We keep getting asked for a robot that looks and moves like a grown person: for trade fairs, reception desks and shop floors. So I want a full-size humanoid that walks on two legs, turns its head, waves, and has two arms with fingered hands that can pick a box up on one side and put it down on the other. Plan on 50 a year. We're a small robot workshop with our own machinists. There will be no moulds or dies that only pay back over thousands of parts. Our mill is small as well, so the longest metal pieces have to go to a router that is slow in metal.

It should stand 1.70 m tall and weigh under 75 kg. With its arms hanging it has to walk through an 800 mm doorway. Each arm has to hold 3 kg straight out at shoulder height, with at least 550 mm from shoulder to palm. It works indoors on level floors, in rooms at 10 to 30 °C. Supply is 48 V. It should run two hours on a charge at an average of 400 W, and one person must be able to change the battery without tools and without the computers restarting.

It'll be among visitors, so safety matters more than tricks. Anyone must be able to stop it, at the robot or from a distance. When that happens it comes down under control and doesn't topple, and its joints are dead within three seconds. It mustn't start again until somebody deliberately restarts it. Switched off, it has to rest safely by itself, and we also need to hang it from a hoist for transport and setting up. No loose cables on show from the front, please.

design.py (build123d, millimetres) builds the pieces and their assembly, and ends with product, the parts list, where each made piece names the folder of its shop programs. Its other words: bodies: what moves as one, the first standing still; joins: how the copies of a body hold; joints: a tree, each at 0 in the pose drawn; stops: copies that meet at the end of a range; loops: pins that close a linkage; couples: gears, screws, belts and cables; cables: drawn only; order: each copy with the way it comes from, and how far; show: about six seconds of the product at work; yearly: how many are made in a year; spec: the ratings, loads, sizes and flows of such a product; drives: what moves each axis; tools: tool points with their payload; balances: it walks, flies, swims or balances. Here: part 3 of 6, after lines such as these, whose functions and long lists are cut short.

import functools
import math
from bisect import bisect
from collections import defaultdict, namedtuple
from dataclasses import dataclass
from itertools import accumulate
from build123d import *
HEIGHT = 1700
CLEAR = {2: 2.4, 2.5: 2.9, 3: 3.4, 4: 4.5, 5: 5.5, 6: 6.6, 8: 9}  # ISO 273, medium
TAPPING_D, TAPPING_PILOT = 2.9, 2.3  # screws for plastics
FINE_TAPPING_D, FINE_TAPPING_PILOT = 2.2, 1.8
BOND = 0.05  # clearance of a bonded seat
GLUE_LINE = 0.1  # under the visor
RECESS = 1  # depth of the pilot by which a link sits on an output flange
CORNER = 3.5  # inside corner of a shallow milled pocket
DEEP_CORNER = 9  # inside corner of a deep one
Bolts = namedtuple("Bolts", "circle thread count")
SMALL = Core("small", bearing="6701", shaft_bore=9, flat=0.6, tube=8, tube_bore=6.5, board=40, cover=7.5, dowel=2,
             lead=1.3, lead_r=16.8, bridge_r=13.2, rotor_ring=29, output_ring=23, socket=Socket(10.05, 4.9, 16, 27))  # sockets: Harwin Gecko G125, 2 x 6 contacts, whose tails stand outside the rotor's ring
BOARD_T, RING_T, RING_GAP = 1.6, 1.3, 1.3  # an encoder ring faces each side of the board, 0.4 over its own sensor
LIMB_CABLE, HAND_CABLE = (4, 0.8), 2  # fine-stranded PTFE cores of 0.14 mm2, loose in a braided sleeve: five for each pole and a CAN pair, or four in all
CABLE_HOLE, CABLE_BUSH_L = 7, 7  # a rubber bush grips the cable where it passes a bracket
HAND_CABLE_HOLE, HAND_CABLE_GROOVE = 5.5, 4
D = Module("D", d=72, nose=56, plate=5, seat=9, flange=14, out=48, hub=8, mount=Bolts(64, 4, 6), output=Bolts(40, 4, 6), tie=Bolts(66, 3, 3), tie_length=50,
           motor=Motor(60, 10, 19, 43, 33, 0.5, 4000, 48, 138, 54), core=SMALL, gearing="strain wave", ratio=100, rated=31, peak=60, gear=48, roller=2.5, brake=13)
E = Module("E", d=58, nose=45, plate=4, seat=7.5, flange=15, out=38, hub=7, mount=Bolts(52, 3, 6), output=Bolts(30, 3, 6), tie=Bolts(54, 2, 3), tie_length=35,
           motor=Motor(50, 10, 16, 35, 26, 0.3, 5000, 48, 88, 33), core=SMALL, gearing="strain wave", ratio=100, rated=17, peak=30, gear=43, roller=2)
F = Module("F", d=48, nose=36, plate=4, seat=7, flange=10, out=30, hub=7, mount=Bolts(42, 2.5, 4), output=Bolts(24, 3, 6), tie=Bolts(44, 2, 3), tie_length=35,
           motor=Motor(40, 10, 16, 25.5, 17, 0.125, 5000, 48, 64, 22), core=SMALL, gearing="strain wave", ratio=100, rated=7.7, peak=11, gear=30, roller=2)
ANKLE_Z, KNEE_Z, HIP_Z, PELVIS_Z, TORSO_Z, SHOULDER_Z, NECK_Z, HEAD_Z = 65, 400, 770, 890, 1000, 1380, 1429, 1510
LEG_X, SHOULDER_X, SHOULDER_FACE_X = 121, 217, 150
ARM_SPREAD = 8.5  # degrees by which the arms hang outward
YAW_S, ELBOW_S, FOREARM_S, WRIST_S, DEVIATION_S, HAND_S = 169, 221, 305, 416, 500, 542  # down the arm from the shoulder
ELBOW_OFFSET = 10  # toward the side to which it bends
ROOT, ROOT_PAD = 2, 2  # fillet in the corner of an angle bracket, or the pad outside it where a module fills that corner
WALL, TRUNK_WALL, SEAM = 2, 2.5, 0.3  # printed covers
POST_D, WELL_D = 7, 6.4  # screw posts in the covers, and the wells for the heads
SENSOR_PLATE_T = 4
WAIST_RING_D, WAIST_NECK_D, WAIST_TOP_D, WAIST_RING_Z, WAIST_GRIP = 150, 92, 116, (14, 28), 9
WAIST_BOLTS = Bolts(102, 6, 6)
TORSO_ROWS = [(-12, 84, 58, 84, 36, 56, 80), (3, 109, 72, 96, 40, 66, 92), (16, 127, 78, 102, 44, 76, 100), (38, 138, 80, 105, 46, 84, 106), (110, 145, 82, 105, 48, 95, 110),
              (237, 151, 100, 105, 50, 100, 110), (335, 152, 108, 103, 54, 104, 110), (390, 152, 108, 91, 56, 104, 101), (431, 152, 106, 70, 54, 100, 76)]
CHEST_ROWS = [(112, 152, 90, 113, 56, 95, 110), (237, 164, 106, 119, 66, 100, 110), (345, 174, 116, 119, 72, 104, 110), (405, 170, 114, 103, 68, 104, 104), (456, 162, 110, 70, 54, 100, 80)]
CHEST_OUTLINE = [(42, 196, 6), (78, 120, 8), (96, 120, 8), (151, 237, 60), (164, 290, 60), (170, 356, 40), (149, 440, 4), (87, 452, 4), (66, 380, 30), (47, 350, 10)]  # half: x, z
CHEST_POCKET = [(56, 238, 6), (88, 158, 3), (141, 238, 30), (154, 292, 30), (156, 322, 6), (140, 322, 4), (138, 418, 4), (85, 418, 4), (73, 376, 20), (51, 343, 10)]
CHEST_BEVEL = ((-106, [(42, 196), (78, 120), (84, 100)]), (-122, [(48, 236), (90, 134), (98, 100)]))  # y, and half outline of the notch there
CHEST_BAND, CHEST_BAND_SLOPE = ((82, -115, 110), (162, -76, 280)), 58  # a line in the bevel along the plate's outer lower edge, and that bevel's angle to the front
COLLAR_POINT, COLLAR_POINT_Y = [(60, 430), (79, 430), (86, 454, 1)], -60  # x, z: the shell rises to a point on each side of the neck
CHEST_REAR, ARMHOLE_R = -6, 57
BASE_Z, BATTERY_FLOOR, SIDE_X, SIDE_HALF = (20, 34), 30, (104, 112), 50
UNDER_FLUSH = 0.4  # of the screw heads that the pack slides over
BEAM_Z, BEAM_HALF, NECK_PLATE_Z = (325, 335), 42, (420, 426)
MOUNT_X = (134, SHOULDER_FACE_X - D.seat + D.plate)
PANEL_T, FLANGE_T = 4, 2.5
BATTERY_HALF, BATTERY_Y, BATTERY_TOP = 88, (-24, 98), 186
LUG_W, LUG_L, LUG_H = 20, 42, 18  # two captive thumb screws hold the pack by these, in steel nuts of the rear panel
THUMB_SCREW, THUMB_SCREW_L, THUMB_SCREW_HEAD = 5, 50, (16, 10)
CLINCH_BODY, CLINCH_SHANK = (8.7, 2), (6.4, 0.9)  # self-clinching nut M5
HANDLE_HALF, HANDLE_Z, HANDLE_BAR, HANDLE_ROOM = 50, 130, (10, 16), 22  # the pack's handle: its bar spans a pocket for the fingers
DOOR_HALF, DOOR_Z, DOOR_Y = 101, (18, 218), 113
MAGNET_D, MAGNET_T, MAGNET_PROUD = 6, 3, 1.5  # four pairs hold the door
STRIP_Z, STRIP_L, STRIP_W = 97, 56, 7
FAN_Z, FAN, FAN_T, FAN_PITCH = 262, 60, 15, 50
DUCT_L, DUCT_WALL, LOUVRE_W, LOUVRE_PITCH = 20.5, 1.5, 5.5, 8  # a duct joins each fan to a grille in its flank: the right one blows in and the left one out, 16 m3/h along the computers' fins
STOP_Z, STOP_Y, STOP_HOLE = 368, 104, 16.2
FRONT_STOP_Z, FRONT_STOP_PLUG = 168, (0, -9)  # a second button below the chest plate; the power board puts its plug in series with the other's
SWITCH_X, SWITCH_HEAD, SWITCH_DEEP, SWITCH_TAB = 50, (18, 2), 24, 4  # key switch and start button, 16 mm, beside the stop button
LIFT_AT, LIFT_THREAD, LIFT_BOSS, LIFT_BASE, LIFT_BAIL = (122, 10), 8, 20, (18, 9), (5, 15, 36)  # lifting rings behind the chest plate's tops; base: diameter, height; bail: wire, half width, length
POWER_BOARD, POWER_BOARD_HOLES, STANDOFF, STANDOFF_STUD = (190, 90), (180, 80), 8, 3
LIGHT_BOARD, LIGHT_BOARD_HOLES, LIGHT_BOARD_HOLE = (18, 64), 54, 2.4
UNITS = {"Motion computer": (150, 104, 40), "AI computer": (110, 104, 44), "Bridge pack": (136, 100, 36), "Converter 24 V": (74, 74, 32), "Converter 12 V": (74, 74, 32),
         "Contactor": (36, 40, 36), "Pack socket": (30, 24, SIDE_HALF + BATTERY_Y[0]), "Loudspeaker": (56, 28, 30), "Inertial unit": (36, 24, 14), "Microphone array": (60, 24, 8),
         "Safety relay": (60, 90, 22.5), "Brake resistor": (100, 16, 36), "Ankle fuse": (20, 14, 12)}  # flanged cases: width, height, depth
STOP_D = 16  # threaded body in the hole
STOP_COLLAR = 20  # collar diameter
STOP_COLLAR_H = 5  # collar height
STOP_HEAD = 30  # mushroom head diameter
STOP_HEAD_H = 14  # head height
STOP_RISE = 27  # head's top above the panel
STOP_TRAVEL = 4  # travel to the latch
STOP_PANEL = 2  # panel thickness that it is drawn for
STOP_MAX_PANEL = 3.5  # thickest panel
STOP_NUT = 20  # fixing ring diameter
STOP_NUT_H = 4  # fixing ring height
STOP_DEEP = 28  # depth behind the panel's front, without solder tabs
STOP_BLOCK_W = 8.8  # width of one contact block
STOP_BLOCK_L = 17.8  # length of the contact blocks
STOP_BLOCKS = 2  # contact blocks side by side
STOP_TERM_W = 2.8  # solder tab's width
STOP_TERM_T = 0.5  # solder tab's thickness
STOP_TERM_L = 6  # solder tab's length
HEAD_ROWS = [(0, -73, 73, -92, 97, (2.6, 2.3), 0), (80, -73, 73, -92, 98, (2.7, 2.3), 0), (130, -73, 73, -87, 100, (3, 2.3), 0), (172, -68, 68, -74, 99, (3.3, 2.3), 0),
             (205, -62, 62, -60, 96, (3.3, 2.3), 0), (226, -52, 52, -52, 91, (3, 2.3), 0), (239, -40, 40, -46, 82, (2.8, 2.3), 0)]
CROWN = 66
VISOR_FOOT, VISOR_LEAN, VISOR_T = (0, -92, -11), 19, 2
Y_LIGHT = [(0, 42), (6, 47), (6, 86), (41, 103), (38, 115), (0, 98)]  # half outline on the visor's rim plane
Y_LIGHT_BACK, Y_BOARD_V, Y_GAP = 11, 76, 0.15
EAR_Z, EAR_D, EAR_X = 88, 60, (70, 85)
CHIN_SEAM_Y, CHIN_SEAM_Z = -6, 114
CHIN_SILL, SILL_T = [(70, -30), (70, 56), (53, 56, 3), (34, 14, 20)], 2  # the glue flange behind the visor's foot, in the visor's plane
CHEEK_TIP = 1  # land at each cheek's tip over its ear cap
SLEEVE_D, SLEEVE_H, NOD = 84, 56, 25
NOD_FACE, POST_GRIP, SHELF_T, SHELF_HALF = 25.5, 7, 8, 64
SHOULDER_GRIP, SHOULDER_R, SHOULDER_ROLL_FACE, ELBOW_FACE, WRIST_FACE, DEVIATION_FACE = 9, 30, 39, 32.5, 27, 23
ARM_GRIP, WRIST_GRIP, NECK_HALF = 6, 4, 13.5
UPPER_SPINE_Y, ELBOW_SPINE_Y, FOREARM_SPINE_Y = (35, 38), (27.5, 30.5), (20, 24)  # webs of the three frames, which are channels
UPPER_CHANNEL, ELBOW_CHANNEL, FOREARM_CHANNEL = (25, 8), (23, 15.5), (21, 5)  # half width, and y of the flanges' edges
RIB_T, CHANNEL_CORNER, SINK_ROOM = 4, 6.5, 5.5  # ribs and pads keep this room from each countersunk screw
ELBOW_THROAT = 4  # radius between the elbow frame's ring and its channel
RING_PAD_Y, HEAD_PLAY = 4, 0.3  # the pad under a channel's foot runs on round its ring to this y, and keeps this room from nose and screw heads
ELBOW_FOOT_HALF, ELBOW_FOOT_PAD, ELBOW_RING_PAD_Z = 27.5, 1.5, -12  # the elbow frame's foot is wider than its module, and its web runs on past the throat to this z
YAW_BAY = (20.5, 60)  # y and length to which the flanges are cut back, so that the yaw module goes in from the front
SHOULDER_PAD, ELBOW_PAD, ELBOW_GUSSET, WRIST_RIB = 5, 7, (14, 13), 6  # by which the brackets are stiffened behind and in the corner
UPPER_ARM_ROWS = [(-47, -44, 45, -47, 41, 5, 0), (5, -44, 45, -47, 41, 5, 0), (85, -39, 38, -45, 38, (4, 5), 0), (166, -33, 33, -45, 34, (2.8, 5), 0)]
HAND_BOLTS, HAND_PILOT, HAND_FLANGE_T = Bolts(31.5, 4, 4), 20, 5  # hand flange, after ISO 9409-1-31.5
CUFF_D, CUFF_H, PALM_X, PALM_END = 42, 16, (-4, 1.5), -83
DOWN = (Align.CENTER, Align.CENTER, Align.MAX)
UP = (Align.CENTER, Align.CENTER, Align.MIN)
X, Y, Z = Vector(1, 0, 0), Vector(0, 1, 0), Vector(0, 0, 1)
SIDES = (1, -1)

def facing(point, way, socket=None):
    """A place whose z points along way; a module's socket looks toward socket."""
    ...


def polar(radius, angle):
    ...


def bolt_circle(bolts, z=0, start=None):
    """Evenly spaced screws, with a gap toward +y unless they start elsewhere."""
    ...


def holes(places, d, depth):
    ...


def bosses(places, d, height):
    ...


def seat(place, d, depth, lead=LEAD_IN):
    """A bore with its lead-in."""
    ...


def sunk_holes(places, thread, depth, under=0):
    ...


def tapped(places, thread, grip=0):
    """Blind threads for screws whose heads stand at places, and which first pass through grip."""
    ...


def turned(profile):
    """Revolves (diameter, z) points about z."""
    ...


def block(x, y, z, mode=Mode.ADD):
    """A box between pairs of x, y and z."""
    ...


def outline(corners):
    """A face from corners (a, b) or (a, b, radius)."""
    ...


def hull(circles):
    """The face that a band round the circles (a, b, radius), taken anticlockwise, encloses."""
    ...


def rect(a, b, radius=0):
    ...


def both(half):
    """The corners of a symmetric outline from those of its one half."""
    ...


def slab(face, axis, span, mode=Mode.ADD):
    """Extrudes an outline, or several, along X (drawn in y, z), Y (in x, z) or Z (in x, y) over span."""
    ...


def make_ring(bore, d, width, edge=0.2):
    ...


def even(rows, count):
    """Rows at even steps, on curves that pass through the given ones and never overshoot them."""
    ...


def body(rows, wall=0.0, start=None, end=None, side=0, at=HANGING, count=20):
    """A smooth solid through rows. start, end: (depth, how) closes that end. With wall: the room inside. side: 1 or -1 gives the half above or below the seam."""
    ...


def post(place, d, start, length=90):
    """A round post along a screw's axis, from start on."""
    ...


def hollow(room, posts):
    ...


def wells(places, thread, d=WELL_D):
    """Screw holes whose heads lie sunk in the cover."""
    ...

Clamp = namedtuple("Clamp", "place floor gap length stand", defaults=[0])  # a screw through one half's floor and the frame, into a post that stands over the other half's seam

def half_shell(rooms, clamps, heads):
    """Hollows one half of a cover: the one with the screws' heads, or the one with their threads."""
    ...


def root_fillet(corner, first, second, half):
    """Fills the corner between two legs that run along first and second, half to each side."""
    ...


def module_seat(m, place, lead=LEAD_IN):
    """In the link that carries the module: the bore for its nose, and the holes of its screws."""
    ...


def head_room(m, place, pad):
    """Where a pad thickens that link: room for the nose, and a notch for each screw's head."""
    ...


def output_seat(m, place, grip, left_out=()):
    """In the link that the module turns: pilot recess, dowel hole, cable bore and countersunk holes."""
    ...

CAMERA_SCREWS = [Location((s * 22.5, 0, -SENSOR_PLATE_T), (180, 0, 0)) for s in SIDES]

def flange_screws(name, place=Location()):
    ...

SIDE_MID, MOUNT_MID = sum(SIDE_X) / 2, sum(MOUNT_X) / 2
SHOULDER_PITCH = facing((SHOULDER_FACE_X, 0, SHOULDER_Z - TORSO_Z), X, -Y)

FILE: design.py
NECK_YAW = facing((0, 0, NECK_Z - TORSO_Z), Z, -Y)
FAN_PLACE = facing((SIDE_X[1], 0, FAN_Z), X, -Z)
FAN_SCREWS = [Pos(a * FAN_PITCH / 2, b * FAN_PITCH / 2, FAN_T) for a in SIDES for b in SIDES]
SLEEVE_SCREWS = [Pos(s * 35, 0, 3) for s in SIDES]
BATTERY_SCREWS = [facing((s * 64, SIDE_HALF + PANEL_T + LUG_L, BATTERY_TOP + 10), Y) for s in SIDES]
BATTERY_NUTS = [p * Location((0, 0, -LUG_L - PANEL_T), (180, 0, 0)) for p in BATTERY_SCREWS]
DOOR_MAGNETS = [facing((s * (DOOR_HALF - 5.5), DOOR_Y - MAGNET_PROUD, z), Y) for s in SIDES for z in (DOOR_Z[0] + 30, DOOR_Z[1] - 30)]  # where each pair meets
CHEST_SCREWS = [facing((s * x, -97, z), Y) for s in SIDES for x, z in ((70, 245), (70, 320))]
STRIP_LIGHT = facing((0, -TORSO_ROWS[4][3] + TRUNK_WALL + 1, STRIP_Z), -Y, -Z)
STOP_BUTTON = facing((0, STOP_Y, STOP_Z), Y, Z)
FRONT_STOP = facing((0, (TRUNK_WALL - STOP_PANEL) / 2 - TORSO_ROWS[4][3], FRONT_STOP_Z), -Y, -Z)
SWITCHES = {name: Pos(s * SWITCH_X, 0, 0) * STOP_BUTTON for name, s in (("Main switch", -1), ("Start button", 1))}
LIFT_RINGS = [Pos(s * LIFT_AT[0], LIFT_AT[1], TORSO_ROWS[-1][0]) for s in SIDES]
LIFT_STUD = TORSO_ROWS[-1][0] - NECK_PLATE_Z[0]
LIGHT_SCREWS = [Location((0, s * LIGHT_BOARD_HOLES / 2, 0), (180, 0, 0)) for s in SIDES]
LIGHT_GAP = 6.5  # from a diffuser's seat to its board


def on_panel(half, x, z, outside=True):
    """A place on the front (1) or rear (-1) equipment panel."""
    return facing((x, -half * (SIDE_HALF + PANEL_T * outside), z), Y * (-half if outside else half), -Z)


PANEL_UNITS = {1: {"Motion computer": on_panel(1, 0, 264, False), "Bridge pack": on_panel(1, 0, 98), "Contactor": on_panel(1, 74, 172), "Pack socket": on_panel(1, -56, 120, False),
                   "Safety relay": on_panel(1, 56, 97, False)},
               -1: {"AI computer": on_panel(-1, 0, 264, False), "Converter 24 V": on_panel(-1, 50, 272), "Converter 12 V": on_panel(-1, -50, 272)}}
LOUDSPEAKER = facing((0, -26, BEAM_Z[1]), Z, -Y)
BRAKE_RESISTOR = facing((0, 33, BEAM_Z[1]), Z, -Y)  # the beam takes its heat
POWER_PLACE = on_panel(1, 0, 262) * Pos(0, 0, STANDOFF)
POWER_HOLES = [Pos(a * POWER_BOARD_HOLES[0] / 2, b * POWER_BOARD_HOLES[1] / 2, 0) for a in (-1, 0, 1) for b in SIDES]


def side_screws(s):
    """From the base, the beam, the front panel and the rear panel into the side plate on side s."""
    x, y = s * SIDE_MID, SIDE_HALF + PANEL_T
    return ([facing((x, v, BASE_Z[0]), -Z) for v in (-32, 0, 32)], [Pos(x, v, BEAM_Z[1]) for v in (-32, 0, 32)],
            [facing((x, -y, z), -Y) for z in (94, 206, 288)], [facing((x, y, z), Y) for z in (206, 288)])


def mount_screws(s):
    """From the beam and the neck plate into the shoulder mount on side s."""
    return [facing((s * MOUNT_MID, y, BEAM_Z[0]), -Z) for y in (-33, 33)], [Pos(s * MOUNT_MID, y, NECK_PLATE_Z[1]) for y in (-33, 33)]


def torso_shell_screws(half, s):
    """Into the side plate on side s."""
    return [facing((s * (SIDE_X[1] + 3), -half * 26, z), X * s) for z in (70, 309)]


def make_torso_base():
    with BuildPart() as base:
        slab(outline(both([(60, -62, 10), (SIDE_X[1] + 3, -SIDE_HALF, 4), (SIDE_X[1] + 3, SIDE_HALF, 4), (70, 84, 10)])), Z, BASE_Z)
        block((-BATTERY_HALF - 0.5, BATTERY_HALF + 0.5), (-70, 90), (BATTERY_FLOOR, BASE_Z[1]), Mode.SUBTRACT)  # the pack slides in this channel
        slab(rect((-22, 22), (-43, 30), DEEP_CORNER), Z, BASE_Z, Mode.SUBTRACT)  # cable way
        sunk_holes(bolt_circle(WAIST_BOLTS, BATTERY_FLOOR), WAIST_BOLTS.thread, 10, UNDER_FLUSH)
        sunk_holes([p for s in SIDES for p in side_screws(s)[0]], 4, 14)
    return base.part


def make_torso_side():
    """Turned back to front, it serves both sides."""
    with BuildPart() as side:
        block(SIDE_X, (-SIDE_HALF, SIDE_HALF), (BASE_Z[1], BEAM_Z[0]))
        slab(rect((-32, 32), (86, 214), 16), X, SIDE_X, Mode.SUBTRACT)
        holes([FAN_PLACE], FAN - 3, 8)
        tapped([FAN_PLACE * p for p in FAN_SCREWS], 4, FAN_T)
        base, beam, front, _ = side_screws(1)
        tapped(base, 4, 14)
        tapped(beam, 4, 10)
        tapped([*front, *[Rot(0, 0, 180) * p for p in side_screws(-1)[2]]], 4, PANEL_T)
        tapped([p for half in SIDES for p in torso_shell_screws(half, 1)], 4, 3)
    return side.part


def make_shoulder_beam():
    with BuildPart() as beam:
        slab(rect((-MOUNT_X[1], MOUNT_X[1]), (-BEAM_HALF, BEAM_HALF), 3), Z, BEAM_Z)
        for s in SIDES:
            slab(rect(sorted((s * 44, s * 94)), (-26, 26), DEEP_CORNER), Z, BEAM_Z, Mode.SUBTRACT)
            holes(side_screws(s)[1], CLEAR[4], 10)
            holes(mount_screws(s)[0], CLEAR[5], 10)
        slab(rect((-18, 18), (-10, 24), DEEP_CORNER), Z, BEAM_Z, Mode.SUBTRACT)  # cable way
        holes(flange_screws("Loudspeaker", LOUDSPEAKER) + flange_screws("Brake resistor", BRAKE_RESISTOR), 3, 14)
    return beam.part


def make_shoulder_mount():
    with BuildPart() as mount:
        block(MOUNT_X, (-BEAM_HALF, BEAM_HALF), (BEAM_Z[1], NECK_PLATE_Z[0]))
        holes([SHOULDER_PITCH * Pos(0, 0, -D.seat)], D.d + 1, 12)
        module_seat(D, SHOULDER_PITCH)
        tapped(mount_screws(1)[0], 5, 10)
        tapped(mount_screws(1)[1], 4, 6)
    return mount.part


def make_neck_plate():
    with BuildPart() as plate:
        slab(rect((-MOUNT_X[1], MOUNT_X[1]), (-BEAM_HALF, BEAM_HALF), 5), Z, NECK_PLATE_Z)
        holes([NECK_YAW * Pos(0, 0, -F.seat)], F.d + 1, 6)
        module_seat(F, NECK_YAW)
        for s in SIDES:
            slab(rect(sorted((s * 52, s * 104)), (-24, 24), DEEP_CORNER), Z, NECK_PLATE_Z, Mode.SUBTRACT)
            sunk_holes(mount_screws(s)[1], 4, 6)
        tapped([Pos(0, 0, NECK_PLATE_Z[1]) * p for p in SLEEVE_SCREWS], 3, 3)
        bosses([p * Pos(0, 0, -LIFT_STUD) for p in LIFT_RINGS], LIFT_BOSS, LIFT_STUD)
        holes(LIFT_RINGS, LIFT_THREAD, LIFT_STUD)
    return plate.part


def make_panel(half):
    with BuildPart() as panel:
        span = sorted((-half * SIDE_HALF, -half * (SIDE_HALF + PANEL_T)))
        w = SIDE_X[1] + 3
        low = [(w - 20, 44, 5), (w, 86, 5)] if half > 0 else [(w, BATTERY_TOP + 2, 5)]
        slab(outline(both([*low, (w, 297, 5), (w - 20, BEAM_Z[0] - 8, 5)])), Y, span)  # its corners clear the posts of the shell
        holes([p for s in SIDES for p in side_screws(s)[2 + (half < 0)]], CLEAR[4], PANEL_T)
        tapped([p for name, place in PANEL_UNITS[half].items() for p in flange_screws(name, place)], 3)
        if half > 0:
            slab(rect((-86, 42), (156, 204), 10), Y, span, Mode.SUBTRACT)  # cable way
            tapped([POWER_PLACE * p for p in POWER_HOLES], 3, STANDOFF)
        else:
            slab(rect((-36, 36), (BATTERY_TOP + 6, BATTERY_TOP + 24), 6), Y, span, Mode.SUBTRACT)
            holes(BATTERY_NUTS, CLINCH_SHANK[0], PANEL_T)
    return panel.part


def make_flanged_unit(name):
    with BuildPart() as unit:
        w, h, depth = UNITS[name]
        slab(rect((-w / 2 - 9, w / 2 + 9), (-h / 2, h / 2), 2), Z, (0, FLANGE_T))
        slab(rect((-w / 2, w / 2), (-h / 2, h / 2), 2), Z, (FLANGE_T, depth))
        holes(flange_screws(name), CLEAR[3], FLANGE_T)
        if "computer" in name or "Converter" in name:
            with Locations((0, 0, depth)), GridLocations(0, 10, 1, h // 10):
                Box(w, 6, 16, mode=Mode.SUBTRACT)  # cooling fins
    return unit.part


def make_battery_pack():
    with BuildPart() as pack:
        rear, (thick, high), w = BATTERY_Y[1], HANDLE_BAR, HANDLE_HALF
        slab(rect((-BATTERY_HALF, BATTERY_HALF), BATTERY_Y, 8), Z, (BATTERY_FLOOR, BATTERY_TOP))
        for x, y, _ in (p.position for p in BATTERY_SCREWS):
            block((x - LUG_W / 2, x + LUG_W / 2), (y - LUG_L, y), (BATTERY_TOP, BATTERY_TOP + LUG_H))
        holes(BATTERY_SCREWS, CLEAR[THUMB_SCREW], LUG_L)
        slab(rect((-w, w), [HANDLE_Z + s * (high / 2 + HANDLE_ROOM) for s in (-1, 1)], 8), Y, (rear - HANDLE_ROOM, rear), Mode.SUBTRACT)
        slab(rect((rear, rear + thick), (HANDLE_Z - high / 2, HANDLE_Z + high / 2), 3), X, (-w - 20, w + 20))
    return pack.part


def make_fan():
    with BuildPart() as fan:
        slab(rect((-FAN / 2, FAN / 2), (-FAN / 2, FAN / 2), 4), Z, (0, FAN_T))
        Hole(FAN / 2 - 1.5)
        Cylinder(13, FAN_T, align=UP)
        with Locations((0, 0, FAN_T / 2)), PolarLocations(20.5, 7):
            Box(17, 1, 12, rotation=(40, 0, 0))
        holes(FAN_SCREWS, CLEAR[4], FAN_T)
    return fan.part


def make_fan_duct():
    """The fan's screws hold its flange; its mouth ends just inside the shell's grille."""
    with BuildPart() as duct:
        slab(rect((-FAN / 2, FAN / 2), (-FAN / 2, FAN / 2), 4), Z, (FAN_T, FAN_T + FLANGE_T))
        bosses([Pos(0, 0, FAN_T)], FAN - 0.5, DUCT_L)
        Hole(FAN / 2 - DUCT_WALL)
        holes([Pos(0, 0, FLANGE_T) * p for p in FAN_SCREWS], CLEAR[4], FLANGE_T)
    return duct.part


def make_standoff():
    with BuildPart() as standoff:
        with BuildSketch():
            RegularPolygon(2.75, 6, major_radius=False)
        extrude(amount=-STANDOFF)
        bosses([Pos(0, 0, -STANDOFF - STANDOFF_STUD)], 3, STANDOFF_STUD)
        holes([Location()], 3, 6)
    return standoff.part


def make_power_board():
    with BuildPart() as board:
        slab(rect(*[(-v / 2, v / 2) for v in POWER_BOARD], 3), Z, (0, BOARD_T))
        holes([p * Pos(0, 0, BOARD_T) for p in POWER_HOLES], 3.2, BOARD_T)
    return board.part


def make_light_board():
    with BuildPart() as board:
        slab(rect(*[(-v / 2, v / 2) for v in LIGHT_BOARD], 3), Z, (0, BOARD_T))
        holes(LIGHT_SCREWS, LIGHT_BOARD_HOLE, BOARD_T)
    return board.part


def board_posts(place):
    """The back of a diffuser: a plate under place, with two posts for the light board."""
    extrude(place * rect((-7, 7), (-33, 33), 3), -2)
    ends = [place * Pos(0, 0, -LIGHT_GAP) * p for p in LIGHT_SCREWS]
    bosses([p * Rot(180, 0, 0) for p in ends], 6.4, LIGHT_GAP)
    holes(ends, FINE_TAPPING_PILOT, LIGHT_GAP - 1)


def make_strip_light():
    with BuildPart() as strip:
        slab(rect((-STRIP_W / 2, STRIP_W / 2), (-STRIP_L / 2, STRIP_L / 2), 3), Z, (0, TRUNK_WALL + 1.5))
        board_posts(Location())
    return strip.part


def make_stop_body():
    with BuildPart() as body:
        Cylinder(STOP_COLLAR / 2, STOP_COLLAR_H, align=(Align.CENTER, Align.CENTER, Align.MIN))
        fillet(body.edges().group_by(Axis.Z)[-1], 1.2)
        Cylinder(STOP_D / 2, STOP_MAX_PANEL + STOP_NUT_H + 2, rotation=(180, 0, 0), align=(Align.CENTER, Align.CENTER, Align.MIN))
        with Locations((0, 0, STOP_COLLAR_H)):
            Cylinder(0.41 * STOP_D + 0.15, 2 * STOP_TRAVEL + 2, mode=Mode.SUBTRACT)  # the head's stem slides here
    return body.part


def make_stop_head():
    with BuildPart() as head:
        with Locations((0, 0, STOP_RISE - STOP_HEAD_H / 2)):
            Cylinder(STOP_HEAD / 2, STOP_HEAD_H)
        fillet(head.edges().group_by(Axis.Z)[-1], 0.5 * STOP_HEAD_H)
        fillet(head.edges().group_by(Axis.Z)[0], 1.5)
        with Locations((0, 0, STOP_COLLAR_H - 0.8)):
            Cylinder(0.41 * STOP_D, STOP_RISE - STOP_COLLAR_H - 2, align=(Align.CENTER, Align.CENTER, Align.MIN))
        with BuildSketch(Plane.XY.offset(STOP_RISE)):  # arrows that show the way to turn
            for a in (0, 120, 240):
                SlotArc(CenterArc((0, 0), 0.19 * STOP_HEAD, a, 60), 0.035 * STOP_HEAD)
                with Locations(Location((0.19 * STOP_HEAD * math.cos(math.radians(a)), 0.19 * STOP_HEAD * math.sin(math.radians(a)), 0), (0, 0, a + 30))):
                    RegularPolygon(0.07 * STOP_HEAD, 3)
        extrude(amount=-0.7, mode=Mode.SUBTRACT)
    return head.part


def make_stop_nut():
    with BuildPart() as nut:
        with Locations((0, 0, -STOP_PANEL - STOP_NUT_H / 2)):
            Cylinder(STOP_NUT / 2, STOP_NUT_H)
            with PolarLocations(STOP_NUT / 2, 12):
                Cylinder(0.05 * STOP_NUT, STOP_NUT_H, mode=Mode.SUBTRACT)
            Cylinder(STOP_D / 2, STOP_NUT_H, mode=Mode.SUBTRACT)
    return nut.part


def make_stop_contacts():
    top = -STOP_MAX_PANEL - STOP_NUT_H - 2
    with BuildPart() as contacts:
        with Locations((0, 0, top - 3)):
            Box(STOP_COLLAR, STOP_COLLAR, 6)  # coupling on the body's end
        fillet(contacts.edges().filter_by(Axis.Z), 2)
        with Locations((0, 0, (top - 6 - STOP_DEEP) / 2)):
            with GridLocations(STOP_BLOCK_W, 0, STOP_BLOCKS, 1):
                Box(STOP_BLOCK_W - 0.3, STOP_BLOCK_L, STOP_DEEP + top - 6)
        with Locations((0, 0, -STOP_DEEP - STOP_TERM_L / 2)):
            with GridLocations(STOP_BLOCK_W, STOP_BLOCK_L - 1.6 * STOP_TERM_W, STOP_BLOCKS, 2):
                Box(STOP_TERM_W, STOP_TERM_T, STOP_TERM_L)
    return contacts.part


def make_panel_switch(keyed=False):
    with BuildPart() as switch:
        d, h = SWITCH_HEAD
        turned([(0, h - 0.3), (d - 5, h - 0.3), (d - 5, h), (d - 2, h), (d, h - 1), (d, 0), (STOP_D, 0), (STOP_D, -10), (STOP_D - 2, -10), (STOP_D - 2, -SWITCH_DEEP), (0, -SWITCH_DEEP)])
        with Locations((0, 0, -SWITCH_DEEP)), GridLocations(2 * SWITCH_TAB, 0, 2, 1):
            Box(STOP_TERM_T, STOP_TERM_W, STOP_TERM_L, align=DOWN)
        if keyed:
            block((-0.8, 0.8), (-3.5, 3.5), (-14, h), Mode.SUBTRACT)
    return switch.part


def make_lifting_ring():
    """Its bail swivels, and lies folded back."""
    with BuildPart() as ring:
        (d, h), (wire, half, length) = LIFT_BASE, LIFT_BAIL
        turned([(0, -LIFT_STUD), (LIFT_THREAD - 2, -LIFT_STUD), (LIFT_THREAD, 1 - LIFT_STUD), (LIFT_THREAD, 0), (d, 0), (d, h - 1), (d - 2, h), (0, h)])
        bail = Pos(0, 0, h / 2) * outline(both([(half, 0, wire), (half, length, half - 1)])).outer_wire()
        with BuildSketch(Plane(bail @ 0, z_dir=bail % 0)):
            Circle(wire / 2)
        sweep(path=bail)
        with BuildSketch(Plane.XY.offset(h)):
            RegularPolygon(3, 6, major_radius=False)
        extrude(amount=-4, mode=Mode.SUBTRACT)
    return ring.part


@functools.cache
def trunk(inset, chest=False):
    """The faceted body of the torso shell, or of the chest plate."""
    rows, wires = CHEST_ROWS if chest else TORSO_ROWS, []
    for z, w, f, front, side, b, back in even(rows, 12 if chest else 30):
        slope = 1 + max(0, min(1, (30 - z) / 25))  # the flanks lean in toward the waist
        corners = both([(f - inset / 2, inset - front, 24 - inset), (w - inset * slope, inset / 2 - side, 22 - inset), (w - inset * slope, side - inset / 2, 22 - inset), (b - inset / 2, back - inset, 30 - inset)])
        wires.append(Pos(0, 0, z) * outline(corners).outer_wire())
    return Solid.make_loft(wires)

def make_torso_shell(half):
    screws, low, top = [p for s in SIDES for p in torso_shell_screws(half, s)], TORSO_ROWS[0][0], TORSO_ROWS[-1][0]
    room = trunk(TRUNK_WALL) & Solid.make_box(400, 400, top - low - 2 * TRUNK_WALL, Plane((-200, -200, low + TRUNK_WALL)))
    posts, buttons = [post(p, 13, -3, 45) for p in screws], [STOP_BUTTON, *SWITCHES.values()]
    if half > 0:
        posts += [post(p * Rot(180, 0, 0), 10, 0, 12) for p in CHEST_SCREWS] + [Solid.extrude(STRIP_LIGHT * rect((-9, 9), (-35, 35)), Y * -5)]
    else:
        posts += [post(p, 40, -8, 20) for p in buttons]
    with BuildPart() as shell:
        add(trunk(0))
        if half < 0:
            slab(rect((-DOOR_HALF, DOOR_HALF), DOOR_Z, 10), Y, (60, DOOR_Y))  # frame of the battery door
            bosses([p * Pos(0, 0, -10) for p in buttons], 34, 10)
        hollow(room, posts)
        split(bisect_by=Plane.XZ, keep=Keep.TOP if half > 0 else Keep.BOTTOM)
        wells(screws, 4, 8.6)
        holes([Pos(0, 0, top)], SLEEVE_D + 1, 5)
        holes([Pos(0, 0, low + 5)], WAIST_TOP_D + 2, 5)
        holes([facing((160, 0, SHOULDER_Z - TORSO_Z), X)], D.d + 3, 320)
        rows = [k * LOUVRE_PITCH for k in range(-3, 4)]
        louvres = [rect(sorted(-half * y for y in (WALL, math.sqrt((FAN / 2 - WALL) ** 2 - z ** 2))), (FAN_Z + z - LOUVRE_W / 2, FAN_Z + z + LOUVRE_W / 2), 2) for z in rows]
        for s in SIDES:
            slab(louvres, X, (s * 140, s * 160), Mode.SUBTRACT)
        if half > 0:
            slab([outline([(s * x, *more) for x, *more in COLLAR_POINT]) for s in SIDES], Y, (COLLAR_POINT_Y, 0))
            holes(CHEST_SCREWS, CLEAR[3], 12)
            holes([FRONT_STOP * Pos(0, 0, 5)], 34, 5)  # flat seats for the stop button's collar and nut
            holes([FRONT_STOP * Pos(0, 0, -STOP_PANEL)], 26, 5)
            holes([FRONT_STOP], STOP_HOLE, 5)
            holes([Pos(x, y, top) for x in range(-21, 22, 7) for y in (-52, -59)], 4, TRUNK_WALL)  # for the loudspeaker
            extrude(STRIP_LIGHT * rect((-STRIP_W / 2 - 0.2, STRIP_W / 2 + 0.2), (-STRIP_L / 2 - 0.2, STRIP_L / 2 + 0.2), 3.2), 8, mode=Mode.SUBTRACT)
        else:
            mouths = [p * Pos(0, 0, MAGNET_PROUD) for p in DOOR_MAGNETS]
            bosses([p * Pos(0, 0, -11) for p in mouths], MAGNET_D + 3.4, 11)
            holes(mouths, MAGNET_D + GLUE_LINE, MAGNET_PROUD + MAGNET_T)
            holes(mouths, MAGNET_D + 1, MAGNET_PROUD)
            slab(rect((-BATTERY_HALF - 1.5, BATTERY_HALF + 1.5), (BATTERY_FLOOR - 2, DOOR_Z[1] - 10), 2), Y, (66, DOOR_Y), Mode.SUBTRACT)
            holes([p * Rot(180, 0, 0) for p in buttons], 34, 20)
            holes([p * Pos(0, 0, -STOP_PANEL) for p in buttons], 26, 10)
            holes(buttons, STOP_HOLE, 10)
            slab([hull([(s * LIFT_AT[0], y, LIFT_BOSS / 2 + 0.5) for y in (-1, LIFT_AT[1])]) for s in SIDES], Z, (top - 5, top), Mode.SUBTRACT)
            vents = [rect(sorted((s * 112, s * 138)), (z - 2, z + 2)) for s in SIDES for low in (100, FAN_Z - 20) for z in range(low, low + 50, 10)]
            slab(vents, Y, (56, 120), Mode.SUBTRACT)  # a draught past the pack and the converters
    return shell.part


def make_battery_door():
    with BuildPart() as door:
        slab(rect((-DOOR_HALF, DOOR_HALF), DOOR_Z, 10), Y, (DOOR_Y, DOOR_Y + TRUNK_WALL))
        chamfer(door.edges().group_by(Axis.Y)[-1], 1)
        for inset, mode in ((0, Mode.ADD), (WALL, Mode.SUBTRACT)):  # a rim that enters the opening
            slab(rect((inset - BATTERY_HALF - 1, BATTERY_HALF + 1 - inset), (BATTERY_FLOOR - 1.5 + inset, DOOR_Z[1] - 10.5 - inset), 3), Y, (DOOR_Y - 6, DOOR_Y), mode)
        holes([p * Rot(180, 0, 0) for p in DOOR_MAGNETS], MAGNET_D + GLUE_LINE, MAGNET_T)
        y, z = DOOR_Y + TRUNK_WALL, DOOR_Z[1] - 8
        slab(outline([(y, z), (y + 10, z, 4), (y + 10, z - 10), (y + 7.5, z - 10), (y + 7.5, z - 3), (y, z - 3)]), X, (-30, 30))  # finger pull
    return door.part


def make_chest_plate():
    pocket = trunk(TRUNK_WALL, True) & Solid.extrude(Plane.XZ * outline(both(CHEST_POCKET)), Y * -140)
    bevel = Solid.make_loft([(Plane.XZ * outline(both(half[::-1])).outer_wire()).translate(Y * y) for y, half in CHEST_BEVEL], ruled=True)
    with BuildPart() as chest:
        add(trunk(0, True))
        slab(outline(both(CHEST_OUTLINE)), Y, (-140, CHEST_REAR), Mode.INTERSECT)
        hollow(pocket, [post(p * Rot(180, 0, 0), 9, 0, 30) for p in CHEST_SCREWS])
        add(trunk(-0.4), mode=Mode.SUBTRACT)
        add(bevel, mode=Mode.SUBTRACT)
        for s in SIDES:
            (low, high), (a, b) = (Vector(s * x, y, z) for x, y, z in CHEST_BAND), polar(30, CHEST_BAND_SLOPE)
            add(Solid.extrude(Pos(low) * outline([(-s * a, -b), (s * a, -b), (s * a, b)][::s]), high - low), mode=Mode.SUBTRACT)
        slab(outline([(-ARMHOLE_R - 9, 100), (0, 100), (0, 434), (-ARMHOLE_R - 9, 434, 30)]), X, (-180, 180), Mode.SUBTRACT)  # room for the shoulder brackets
        bosses([p * Location((0, 0, -8), (180, 0, 0)) for p in CHEST_SCREWS], POST_D, 3)
        holes(CHEST_SCREWS, TAPPING_PILOT, 17.5)
    return chest.part


# ---- Neck and head

NECK_PITCH = facing((NOD_FACE, 0, 0), X, -Z)
HEAD_PLANE = Plane((0, 0, HEIGHT - HEAD_Z), x_dir=-Z, z_dir=-Y)
VISOR = Plane(VISOR_FOOT, x_dir=X, z_dir=(0, *polar(1, 180 - VISOR_LEAN)))
SHELF_Z = (EAR_Z - SHELF_T / 2, EAR_Z + SHELF_T / 2)
SHELF_SCREWS = [Pos(NOD_FACE + 3, y, SHELF_Z[1]) for y in (-10, 10)]
HEAD_CAMERA = facing((0, -34, SHELF_Z[1] + 21), -Y, -Z)
HEAD_CAMERA_SCREWS = [Location((s * 10, -21 - SHELF_T, 10), (90, 0, 0)) for s in SIDES]
MICROPHONES = Pos(0, 30, SHELF_Z[1])
EAR_GRIP = EAR_X[0] + 3 - SHELF_HALF  # one screw holds the ear cap and the skull
Y_LIGHT_SEAT = Pos(0, Y_BOARD_V, Y_LIGHT_BACK)


def head_screws(y, grip=3):
    return [facing((s * (SHELF_HALF + grip), y, EAR_Z), X * s) for s in SIDES]


def make_neck_sleeve():
    with BuildPart() as sleeve:
        d = SLEEVE_D
        turned([(60, 0), (d, 0), (d, SLEEVE_H - 2), (d - 2, SLEEVE_H), (d - 2 * WALL - 1, SLEEVE_H), (d - 2 * WALL - 1, 3), (60, 3)])
        holes(SLEEVE_SCREWS, CLEAR[3], 3)
    return sleeve.part


def make_neck_bracket():
    with BuildPart() as bracket:
        r, w, face, inner = F.d / 2 + 0.5, 18, NECK_Z - HEAD_Z, NOD_FACE - F.seat
        slab(outline([(-w, -w, w), (inner + F.plate, -w), (inner + F.plate, w), (-w, w, w)]), Z, (face - RECESS, face + WRIST_GRIP))
        slab(outline(both([(w, face), (w, -45, 30), (r, -12, r), (r, r, r)])), X, (inner, inner + F.plate))
        root_fillet((inner, 0, face + WRIST_GRIP), -X, Z, w)
        module_seat(F, NECK_PITCH)
        output_seat(F, Pos(0, 0, face), WRIST_GRIP)
    return bracket.part


def make_neck_bush():
    d = SMALL.tube + 4
    return make_ring(d - 2, d - BOND, WRIST_GRIP)


def make_head_post():
    with BuildPart() as stem:
        slab(outline(both([(18, -18, 18), (18, SHELF_Z[0])])), X, (NOD_FACE - RECESS, NOD_FACE + POST_GRIP))
        output_seat(F, NECK_PITCH, POST_GRIP)
        tapped(SHELF_SCREWS, 4, SHELF_T)
    return stem.part


def make_head_shelf():
    with BuildPart() as shelf:
        slab(outline(both([(22, -58, 6), (SHELF_HALF, -26, 4), (SHELF_HALF, 20, 4), (42, 44, 6)])), Z, SHELF_Z)
        slab(rect((-46, 18), (-34, 14), DEEP_CORNER), Z, SHELF_Z, Mode.SUBTRACT)
        holes(SHELF_SCREWS, CLEAR[4], SHELF_T)
        holes([HEAD_CAMERA * p for p in HEAD_CAMERA_SCREWS], CLEAR[3], SHELF_T)
        tapped(flange_screws("Microphone array", MICROPHONES), 3, FLANGE_T)
        tapped(head_screws(-16) + head_screws(0), 3, 3)
    return shelf.part


def make_camera(w, h, depth, screws, grip):
    """Stereo depth camera; it looks along z."""
    with BuildPart() as camera:
        slab(rect((-w / 2, w / 2), (-h / 2, h / 2), 6), Z, (0, depth))
        holes([Pos(s * w / 4, h / 2 - 12, depth) for s in SIDES], 10, 1)
        holes(screws, 3, grip + 6)
    return camera.part


def make_head_camera():
    return make_camera(42, 42, 23, HEAD_CAMERA_SCREWS, SHELF_T)


def make_pelvis_camera():
    return make_camera(90, 25, 25, CAMERA_SCREWS, SENSOR_PLATE_T)


@functools.cache
def head_body(wall):
    return body(HEAD_ROWS, wall, start=(CROWN, "dome"), at=HEAD_PLANE, count=28)


def make_head_shell(chin):
    """The skull, or the chin with its cheeks. The visor lies on the slanted rim that they share."""
    screws, r = head_screws(-16 if chin else 0), SLEEVE_D / 2 + 2
    sweep_at = lambda z: Pos(0, 0, z) * rect((-r, r), [s * (r / math.cos(math.radians(NOD)) - z * math.tan(math.radians(NOD))) for s in (-1, 1)], r - 1).outer_wire()
    sill, recess = VISOR.location * Pos(0, 0, -GLUE_LINE - SILL_T) * Solid.extrude(outline(both(CHIN_SILL)), (0, 0, SILL_T + 1)), EAR_D + 0.6
    tip = -math.sqrt((recess / 2) ** 2 - (CHIN_SEAM_Z - CHEEK_TIP - EAR_Z) ** 2)
    with BuildPart() as shell:
        add(head_body(0))
        hollow(head_body(TRUNK_WALL), [*[post(p, 10, -3, 12) for p in screws], *[post(p, EAR_D + 6, 0, 12) for p in head_screws(0)], *[sill] * chin])
        split(bisect_by=VISOR.offset(-GLUE_LINE), keep=Keep.BOTTOM)
        add(Solid.make_loft([sweep_at(-8), sweep_at(-60)], ruled=True), mode=Mode.SUBTRACT)
        block((-90, 90), (-120, CHIN_SEAM_Y), (-70, CHIN_SEAM_Z), Mode.INTERSECT if chin else Mode.SUBTRACT)
        holes([facing((s * EAR_X[1], 0, EAR_Z), X * s) for s in SIDES], recess, EAR_X[1] - EAR_X[0])
        for s in SIDES * chin:
            block([s * x for x in EAR_X], (tip, 0), (EAR_Z, CHIN_SEAM_Z), Mode.SUBTRACT)
        wells(screws if chin else head_screws(0, EAR_X[0] - SHELF_HALF), 3)
    return shell.part


def make_ear_cap():
    with BuildPart() as cap:
        h = EAR_X[1] - EAR_X[0]
        turned([(EAR_D - 10, 0), (EAR_D, 0), (EAR_D, h), (0, h), (0, h - TRUNK_WALL), (EAR_D - 10, h - TRUNK_WALL)])
        fillet(cap.edges().group_by(Axis.Z)[-1].filter_by(GeomType.CIRCLE), 4)
        bosses([Location()], WELL_D + 4, h - 1)
        wells([Pos(0, 0, 3)], 3)
        holes(bolt_circle(Bolts(20, 0, 6), h), 2, TRUNK_WALL)  # sound holes
    return cap.part


def visor_body(wall):
    return VISOR.location.inverse() * head_body(wall)


def y_outline(gap=0):
    face = outline(both(Y_LIGHT))
    return Face(face.outer_wire().offset_2d(-2, Kind.INTERSECTION).offset_2d(2 + gap))


def make_visor():
    """Smoked sheet: the head camera looks through it."""
    with BuildPart() as visor:
        add(visor_body(0))
        add(visor_body(VISOR_T), mode=Mode.SUBTRACT)
        split(bisect_by=Plane.XY)
        slab(y_outline(Y_GAP), Z, (0, 60), Mode.SUBTRACT)
    return visor.part


def make_y_light():
    with BuildPart() as light:
        slab(y_outline(), Z, (Y_LIGHT_BACK - 2, 60))
        add(Pos(0, 0, 0.6) * visor_body(0), mode=Mode.INTERSECT)
        board_posts(Y_LIGHT_SEAT)
    return light.part


# ---- Arm

SHOULDER_ROLL = facing((0, SHOULDER_ROLL_FACE, 0), Y, -Z)
ARM_YAW = facing((0, 0, -YAW_S), -Z, -Y)
ELBOW = facing((-ELBOW_OFFSET, ELBOW_FACE, 0), Y, X * 0.3 - Z)
FOREARM_ROLL = facing((0, 0, ELBOW_S - FOREARM_S), -Z, -Y)
WRIST_PITCH = facing((0, WRIST_FACE, 0), Y, Z)
WRIST_DEVIATION = facing((DEVIATION_FACE, 0, 0), X, Z)
SPREAD = Rot(0, -ARM_SPREAD, 0)
SHOULDER_WAY = facing((SHOULDER_FACE_X - SHOULDER_X + SHOULDER_GRIP + 7, SHOULDER_ROLL_FACE + ARM_GRIP + SHOULDER_PAD, 0), Y)  # holes for the arm's cable
ELBOW_WAY, WRIST_WAY = facing((0, ELBOW_FACE + ARM_GRIP + ELBOW_PAD, 39), Y), facing((0, WRIST_FACE + WRIST_GRIP, 47), Y)
CUFF_WAY, CUFF_INLET = Pos(5.5, 0, 2), facing((CUFF_D / 2, 0, -5), X)
ELBOW_CAP_SCREWS = [facing((8.5, ELBOW_FACE + ARM_GRIP + ELBOW_PAD + WALL, z), Y) for z in (16, 40)]
WRIST_CAP_SCREW = facing((0, WRIST_FACE + WRIST_GRIP + WALL, 37), Y)


def through_spine(x, z, spine, length):
    return Clamp(facing((x, spine[1] + WALL, z), Y), WALL, spine[1] - spine[0], length, spine[0] + 1)


def across_seam(x, z, stand=0):
    return Clamp(facing((x, 5, z), Y), 5, 0, 13, stand)


UPPER_ARM_CLAMPS = [through_spine(s * 17, z, UPPER_SPINE_Y, 16) for s in SIDES for z in (-61, -102)]
ELBOW_CLAMPS = [through_spine(11.5, -26, (ELBOW_FACE - E.seat, ELBOW_SPINE_Y[1]), 16), across_seam(24.6, 0, 1)]
FOREARM_CLAMPS = [through_spine(s * 12, 40, FOREARM_SPINE_Y, 16) for s in SIDES]
WRIST_CLAMPS = [across_seam(-8, -29.3), across_seam(-19, 29.3), across_seam(25.5, 23.5)]
WRIST_TIE = Clamp(facing((6, WRIST_FACE + WRIST_GRIP, 29.3), Y), 0, WRIST_GRIP + RECESS, 13, WRIST_FACE - RECESS)


def make_shoulder_bracket():
    """Angle from the pitch module's output round to the roll module's output behind the shoulder."""
    with BuildPart() as bracket:
        r, face, y = SHOULDER_R, SHOULDER_FACE_X - SHOULDER_X, SHOULDER_ROLL_FACE
        pitch = Pos(-SHOULDER_X, 0, TORSO_Z - SHOULDER_Z) * SHOULDER_PITCH
        slab(outline([(-r, -r, r), (y + ARM_GRIP, -r), (y + ARM_GRIP, r), (-r, r, r)]), X, (face + 3, face + SHOULDER_GRIP))
        bosses([pitch * Pos(0, 0, -RECESS)], D.nose, 4)
        slab(outline([(face + 3, -r), (r, -r, r), (r, r, r), (face + 3, r)]), Y, (y - RECESS, y + ARM_GRIP))
        slab(rect((face + 3, -8), (-r, r)) - Face(Wire.make_circle(D.output.circle / 2 + SINK_ROOM)), Y, (y + ARM_GRIP, y + ARM_GRIP + SHOULDER_PAD))
        root_fillet((face + SHOULDER_GRIP, y - RECESS, 0), X, -Y, r)
        output_seat(D, pitch, SHOULDER_GRIP)
        output_seat(D, SPREAD * SHOULDER_ROLL, ARM_GRIP)
        holes([SHOULDER_WAY], CABLE_HOLE, SHOULDER_PAD + ARM_GRIP + RECESS)
    return bracket.part


def make_upper_arm_frame():
    """A channel from the roll module's ring down to the yaw module's."""
    with BuildPart() as frame:
        r, foot, (w, edge), (web, outer), inner, top = D.d / 2 + 1, E.d / 2 + 0.5, UPPER_CHANNEL, UPPER_SPINE_Y, SHOULDER_ROLL_FACE - D.seat, E.seat - YAW_S
        slab(outline(both([(w, top), (w, -125, 60), (w + 3, -50, 40), (r, -16, r), (r, r, r)])), Y, (edge, outer))
        block((-r, r), (inner + D.plate, outer), (-46, r), Mode.SUBTRACT)
        block((-r, r), (edge, inner), (-18, r), Mode.SUBTRACT)
        holes([facing((0, inner, 0), Y)], D.d + 1, inner - edge)
        slab(outline(both([(w - RIB_T, top, CHANNEL_CORNER), (w + 3 - RIB_T, -55, CHANNEL_CORNER)])), Y, (edge, web), Mode.SUBTRACT)
        slab(outline(both([(w + 2 - RIB_T, -80), (w + 3 - RIB_T, -55), (w + 3 - RIB_T, 0)])), Y, (edge, inner), Mode.SUBTRACT)
        block((-r, r), (edge, YAW_BAY[0]), (top, top + YAW_BAY[1]), Mode.SUBTRACT)
        block((-w, w), (edge, inner - 4), (top, top + 2 * CHANNEL_CORNER), Mode.SUBTRACT)  # the round corners stay behind the yaw module
        slab(outline(both([(foot, -foot, foot), (foot, 10, 26), (w, YAW_BAY[0] + 1, CHANNEL_CORNER), (w, outer)])), Z, (top - E.plate - ROOT_PAD, top))
        block((-foot, foot), (-foot, RING_PAD_Y), (top - E.plate - ROOT_PAD, top - E.plate), Mode.SUBTRACT)
        head_room(E, ARM_YAW, ROOT_PAD)
        module_seat(D, SHOULDER_ROLL)
        module_seat(E, ARM_YAW, lead=0)
        holes([c.place for c in UPPER_ARM_CLAMPS], CLEAR[3], 12)
    return frame.part


def make_elbow_bracket():
    with BuildPart() as bracket:
        r, hub, w, face, x = E.d / 2, 22, NECK_HALF, ELBOW_S - YAW_S, -ELBOW_OFFSET
        inner, outer, under = ELBOW_FACE - RECESS, ELBOW_FACE + ARM_GRIP, face - WRIST_GRIP - 1
        foot = outline(both([(r, -r, r), (r, 14, 20), (w, inner - 7, 6.5), (w, outer + ELBOW_PAD)]))
        slab(foot, Z, (under - ELBOW_GUSSET[1], face + RECESS))
        block((-r, r), (-r, inner - ELBOW_GUSSET[0]), (0, under), Mode.SUBTRACT)
        slab([rect(sorted((s * w, s * 2 * r)), (0, under), CHANNEL_CORNER) for s in SIDES], Y, (0, inner), Mode.SUBTRACT)
        spine = outline([(x - hub, -hub, hub), (w, -hub, hub), (w, face), (-w, face), (-w, 28, 10), (x - hub, 12, 18)])
        slab(spine, Y, (inner, outer))
        slab((spine & rect((x - 15, w), (0, face))) - Pos(x, 0) * Face(Wire.make_circle(E.output.circle / 2 + SINK_ROOM)), Y, (outer, outer + ELBOW_PAD))
        output_seat(E, Pos(0, 0, ELBOW_S) * ARM_YAW, WRIST_GRIP + 1)
        output_seat(E, ELBOW, ARM_GRIP)
        holes([ELBOW_WAY], CABLE_HOLE, ELBOW_PAD + ARM_GRIP + RECESS + ELBOW_GUSSET[0])
        tapped(ELBOW_CAP_SCREWS, 3, WALL)
    return bracket.part


def make_elbow_frame():
    """A channel from the elbow module's ring down to the forearm roll module's."""
    with BuildPart() as frame:
        r, foot, x, top = E.d / 2 + 0.5, F.d / 2 + 0.5, -ELBOW_OFFSET, ELBOW_S - FOREARM_S + F.seat
        (w, edge), (web, outer), inner = ELBOW_CHANNEL, ELBOW_SPINE_Y, ELBOW_FACE - E.seat
        turn = math.acos((w + x + ELBOW_THROAT) / (r + ELBOW_THROAT))  # the ring runs into the throat's round on a tangent
        throat = [(x - r, -r * math.tan(turn / 2), r), (-w, ELBOW_THROAT * math.tan(turn / 2) - (r + ELBOW_THROAT) * math.sin(turn), ELBOW_THROAT)]
        slab(outline([(-w, top), (w, top), (w, -16, 10), (x + r, 0), (x + r, r, r), (x - r, r, r), *throat]), Y, (edge, outer))
        slab(rect((-50, 50), (-16, 40)) + rect((-50, -w), (-40, 0)), Y, (edge, inner), Mode.SUBTRACT)
        holes([facing((x, inner, 0), Y)], E.d + 2, inner - edge)
        slab(rect((RIB_T - w, w - RIB_T), (top, 0), CHANNEL_CORNER), Y, (edge, inner), Mode.SUBTRACT)
        slab(rect((RIB_T - w, w - RIB_T), (top + 2 * CHANNEL_CORNER, -36), CHANNEL_CORNER), Y, (inner, web), Mode.SUBTRACT)
        block((-w, w), (edge, inner - 3.5), (top, top + 2 * CHANNEL_CORNER), Mode.SUBTRACT)  # the round corners stay behind the roll module
        wide, under = ELBOW_FOOT_HALF, top - F.plate - ELBOW_FOOT_PAD
        slab(outline(both([(wide, -foot, wide), (wide, edge, CHANNEL_CORNER), (w, edge + wide - w, CORNER), (w, outer)])), Z, (under, top))
        block((-wide, wide), (-foot, RING_PAD_Y), (under, top - F.plate), Mode.SUBTRACT)  # a pad stays under the corner
        head_room(F, FOREARM_ROLL, ELBOW_FOOT_PAD)
        block((-50, 50), (inner + E.plate, outer), (ELBOW_RING_PAD_Z, 40), Mode.SUBTRACT)  # the channel stays thicker than the ring
        head_room(E, ELBOW, outer - inner - E.plate)
        module_seat(E, ELBOW)
        module_seat(F, FOREARM_ROLL, lead=0)
        holes([ELBOW_CLAMPS[0].place], CLEAR[3], 8)
    return frame.part


def make_forearm_frame():
    """A channel from the roll module's output down to the wrist pitch module's ring."""
    with BuildPart() as frame:
        r, (w, edge), (web, outer), face = F.d / 2 + 0.5, FOREARM_CHANNEL, FOREARM_SPINE_Y, WRIST_S - FOREARM_S
        under = face - WRIST_GRIP - 1
        slab(outline(both([(r, -r, r), (r, 12, r), (w, 36, 30), (w, face)])), Y, (edge, outer))
        block((-r, r), (edge, web), (-r, 12), Mode.SUBTRACT)
        holes([facing((0, web, 0), Y)], F.d + 1, web - edge)
        slab(rect((RIB_T - w, w - RIB_T), (0, under), CHANNEL_CORNER), Y, (edge, web), Mode.SUBTRACT)
        slab(outline(both([(w, 3 - w, w), (w, outer)])), Z, (under, face + RECESS))
        output_seat(F, Pos(0, 0, WRIST_S - ELBOW_S) * FOREARM_ROLL, WRIST_GRIP + 1)
        module_seat(F, WRIST_PITCH)
        holes([c.place for c in FOREARM_CLAMPS], CLEAR[3], 10)
    return frame.part


def make_wrist_bracket():
    with BuildPart() as bracket:
        r, hub, w, top = F.d / 2 + 0.5, 18, NECK_HALF, DEVIATION_S - WRIST_S
        x, y = (DEVIATION_FACE - F.seat, DEVIATION_FACE - F.seat + F.plate), (WRIST_FACE - RECESS, WRIST_FACE + WRIST_GRIP)
        slab(outline([(0, -10, 8), (x[1], -10), (x[1], 30, 10), (w, 42, 10), (w, top - 24, 10), (hub, top - 10, 14), (hub, top + hub, hub), (-hub, top + hub, hub), (-hub, top - 10, 14), (-w, top - 24, 10), (-w, 24, 20)]), Y, (y[0], y[1] + WRIST_RIB))
        for a, b in (((RIB_T - w, w - RIB_T), (0, top)), ((-r, r), (top - 10.5 - SINK_ROOM, top + r)), ((-r, r), (-r, 18))):  # two ribs are left standing
            block(a, (y[1], y[1] + WRIST_RIB), b, Mode.SUBTRACT)
        slab(outline([(-r, -r, r), (11, -r, r), (y[0], -10), (y[1], -10), (y[1], r), (-r, r, r)]), X, x)
        output_seat(F, Pos(0, 0, top) * WRIST_PITCH, WRIST_GRIP)
        module_seat(F, WRIST_DEVIATION, lead=0)
        holes([WRIST_WAY], CABLE_HOLE, WRIST_GRIP + RECESS)
        holes([WRIST_TIE.place], CLEAR[3], WRIST_TIE.gap)
        tapped([WRIST_CAP_SCREW], 3, WALL)
    return bracket.part


def make_hand_bracket():
    with BuildPart() as bracket:
        r, hub, w, low = CUFF_D / 2, 18, 14, DEVIATION_S - HAND_S
        inner, outer = DEVIATION_FACE - RECESS, DEVIATION_FACE + WRIST_GRIP
        slab(outline([(-r, -r, r), (10, -r, r), (18, -w, 5), (outer, -w), (outer, w), (18, w, 5), (10, r, r), (-r, r, r)]), Z, (low, low + HAND_FLANGE_T))
        slab(outline(both([(w, low), (w, -22, 10), (hub, -9, 14), (hub, hub, hub)])), X, (inner, outer))
        root_fillet((inner, 0, low + HAND_FLANGE_T), -X, Z, w)
        output_seat(F, WRIST_DEVIATION, WRIST_GRIP)
        holes([facing((outer, 0, 0), X)], F.core.tube + 7, HAND_CABLE)
        block((outer - HAND_CABLE, outer), (-HAND_CABLE_GROOVE / 2, HAND_CABLE_GROOVE / 2), (low, 0), Mode.SUBTRACT)  # the hand's cable is bonded into this
        seat(facing((0, 0, low), -Z), HAND_PILOT, HAND_FLANGE_T, 0.3)
        sunk_holes(bolt_circle(HAND_BOLTS, low + HAND_FLANGE_T), HAND_BOLTS.thread, HAND_FLANGE_T)
    return bracket.part


def make_elbow_cable_cap():
    """Hides the cable's arc behind the elbow. It stands on the bracket's pad, and reaches down round the bore."""
    with BuildPart() as cap:
        hub = ELBOW_FACE + ARM_GRIP
        rim = lambda wall: hull([(-ELBOW_OFFSET, 0, 6.5 - wall), (8.5, 16, 5.2 - wall), (8.5, 40, 5.2 - wall), (-5, 40, 6.5 - wall)])
        slab(rim(0), Y, (hub + 0.3, hub + 27 + WALL))
        hollow(Solid.extrude((Plane.XZ * rim(WALL)).translate(Y * hub), Y * 27), [post(p, WELL_D + 3, -WALL) for p in ELBOW_CAP_SCREWS])
        slab(rect((-40, 40), (-40, 60)) - Pos(-ELBOW_OFFSET, 0) * Face(Wire.make_circle(E.output.circle / 2 + SINK_ROOM - 0.5)), Y, (hub, hub + ELBOW_PAD), Mode.SUBTRACT)
        wells(ELBOW_CAP_SCREWS, 3)
    return cap.part


def make_wrist_cable_cap():
    """Hides the cable's arc behind the wrist. It lies between the bracket's ribs."""
    with BuildPart() as cap:
        y, w = WRIST_FACE + WRIST_GRIP, NECK_HALF - RIB_T - 0.5
        slab(outline([(y, 33), (y + WALL, 33), (y + WALL, 41.5), (y + 21.5, 41.5, 12), (y + 21.5, 90, 12), (y, 90)]), X, (-w, w))
        slab(outline([(y - 1, 43.5), (y + 19.5, 43.5, 10), (y + 19.5, 88, 10), (y - 1, 88)]), X, (WALL - w, w - WALL), Mode.SUBTRACT)
        holes([WRIST_CAP_SCREW], CLEAR[3], WALL)
    return cap.part


def tongue(half, x, z):
    """What of a rear cover lies in front of a bracket belongs to the front one, so that both come off the finished arm."""
    if half > 0:
        slab(rect((-80, 80), (-200, 200)) - rect(x, z), Y, (-SEAM, 60), Mode.SUBTRACT)
    else:
        block((x[0] - SEAM, x[1] + SEAM), (-1, 60), (z[0] - SEAM, z[1] + SEAM), Mode.SUBTRACT)


@functools.cache
def make_upper_arm_cover(half):
    outer, room = (body(UPPER_ARM_ROWS, wall, start=(22, "flat"), side=min(half, 0), count=30) for wall in (0, WALL))
    with BuildPart() as cover:
        add(outer)
        tongue(half, (-60, -20), (-30, 39))
        half_shell([room], UPPER_ARM_CLAMPS, heads=half < 0)
        block((-60, 60), (SHOULDER_ROLL_FACE - RECESS - 0.7, 60), (-48, 60), Mode.SUBTRACT)  # the shoulder bracket swings here
    return cover.part
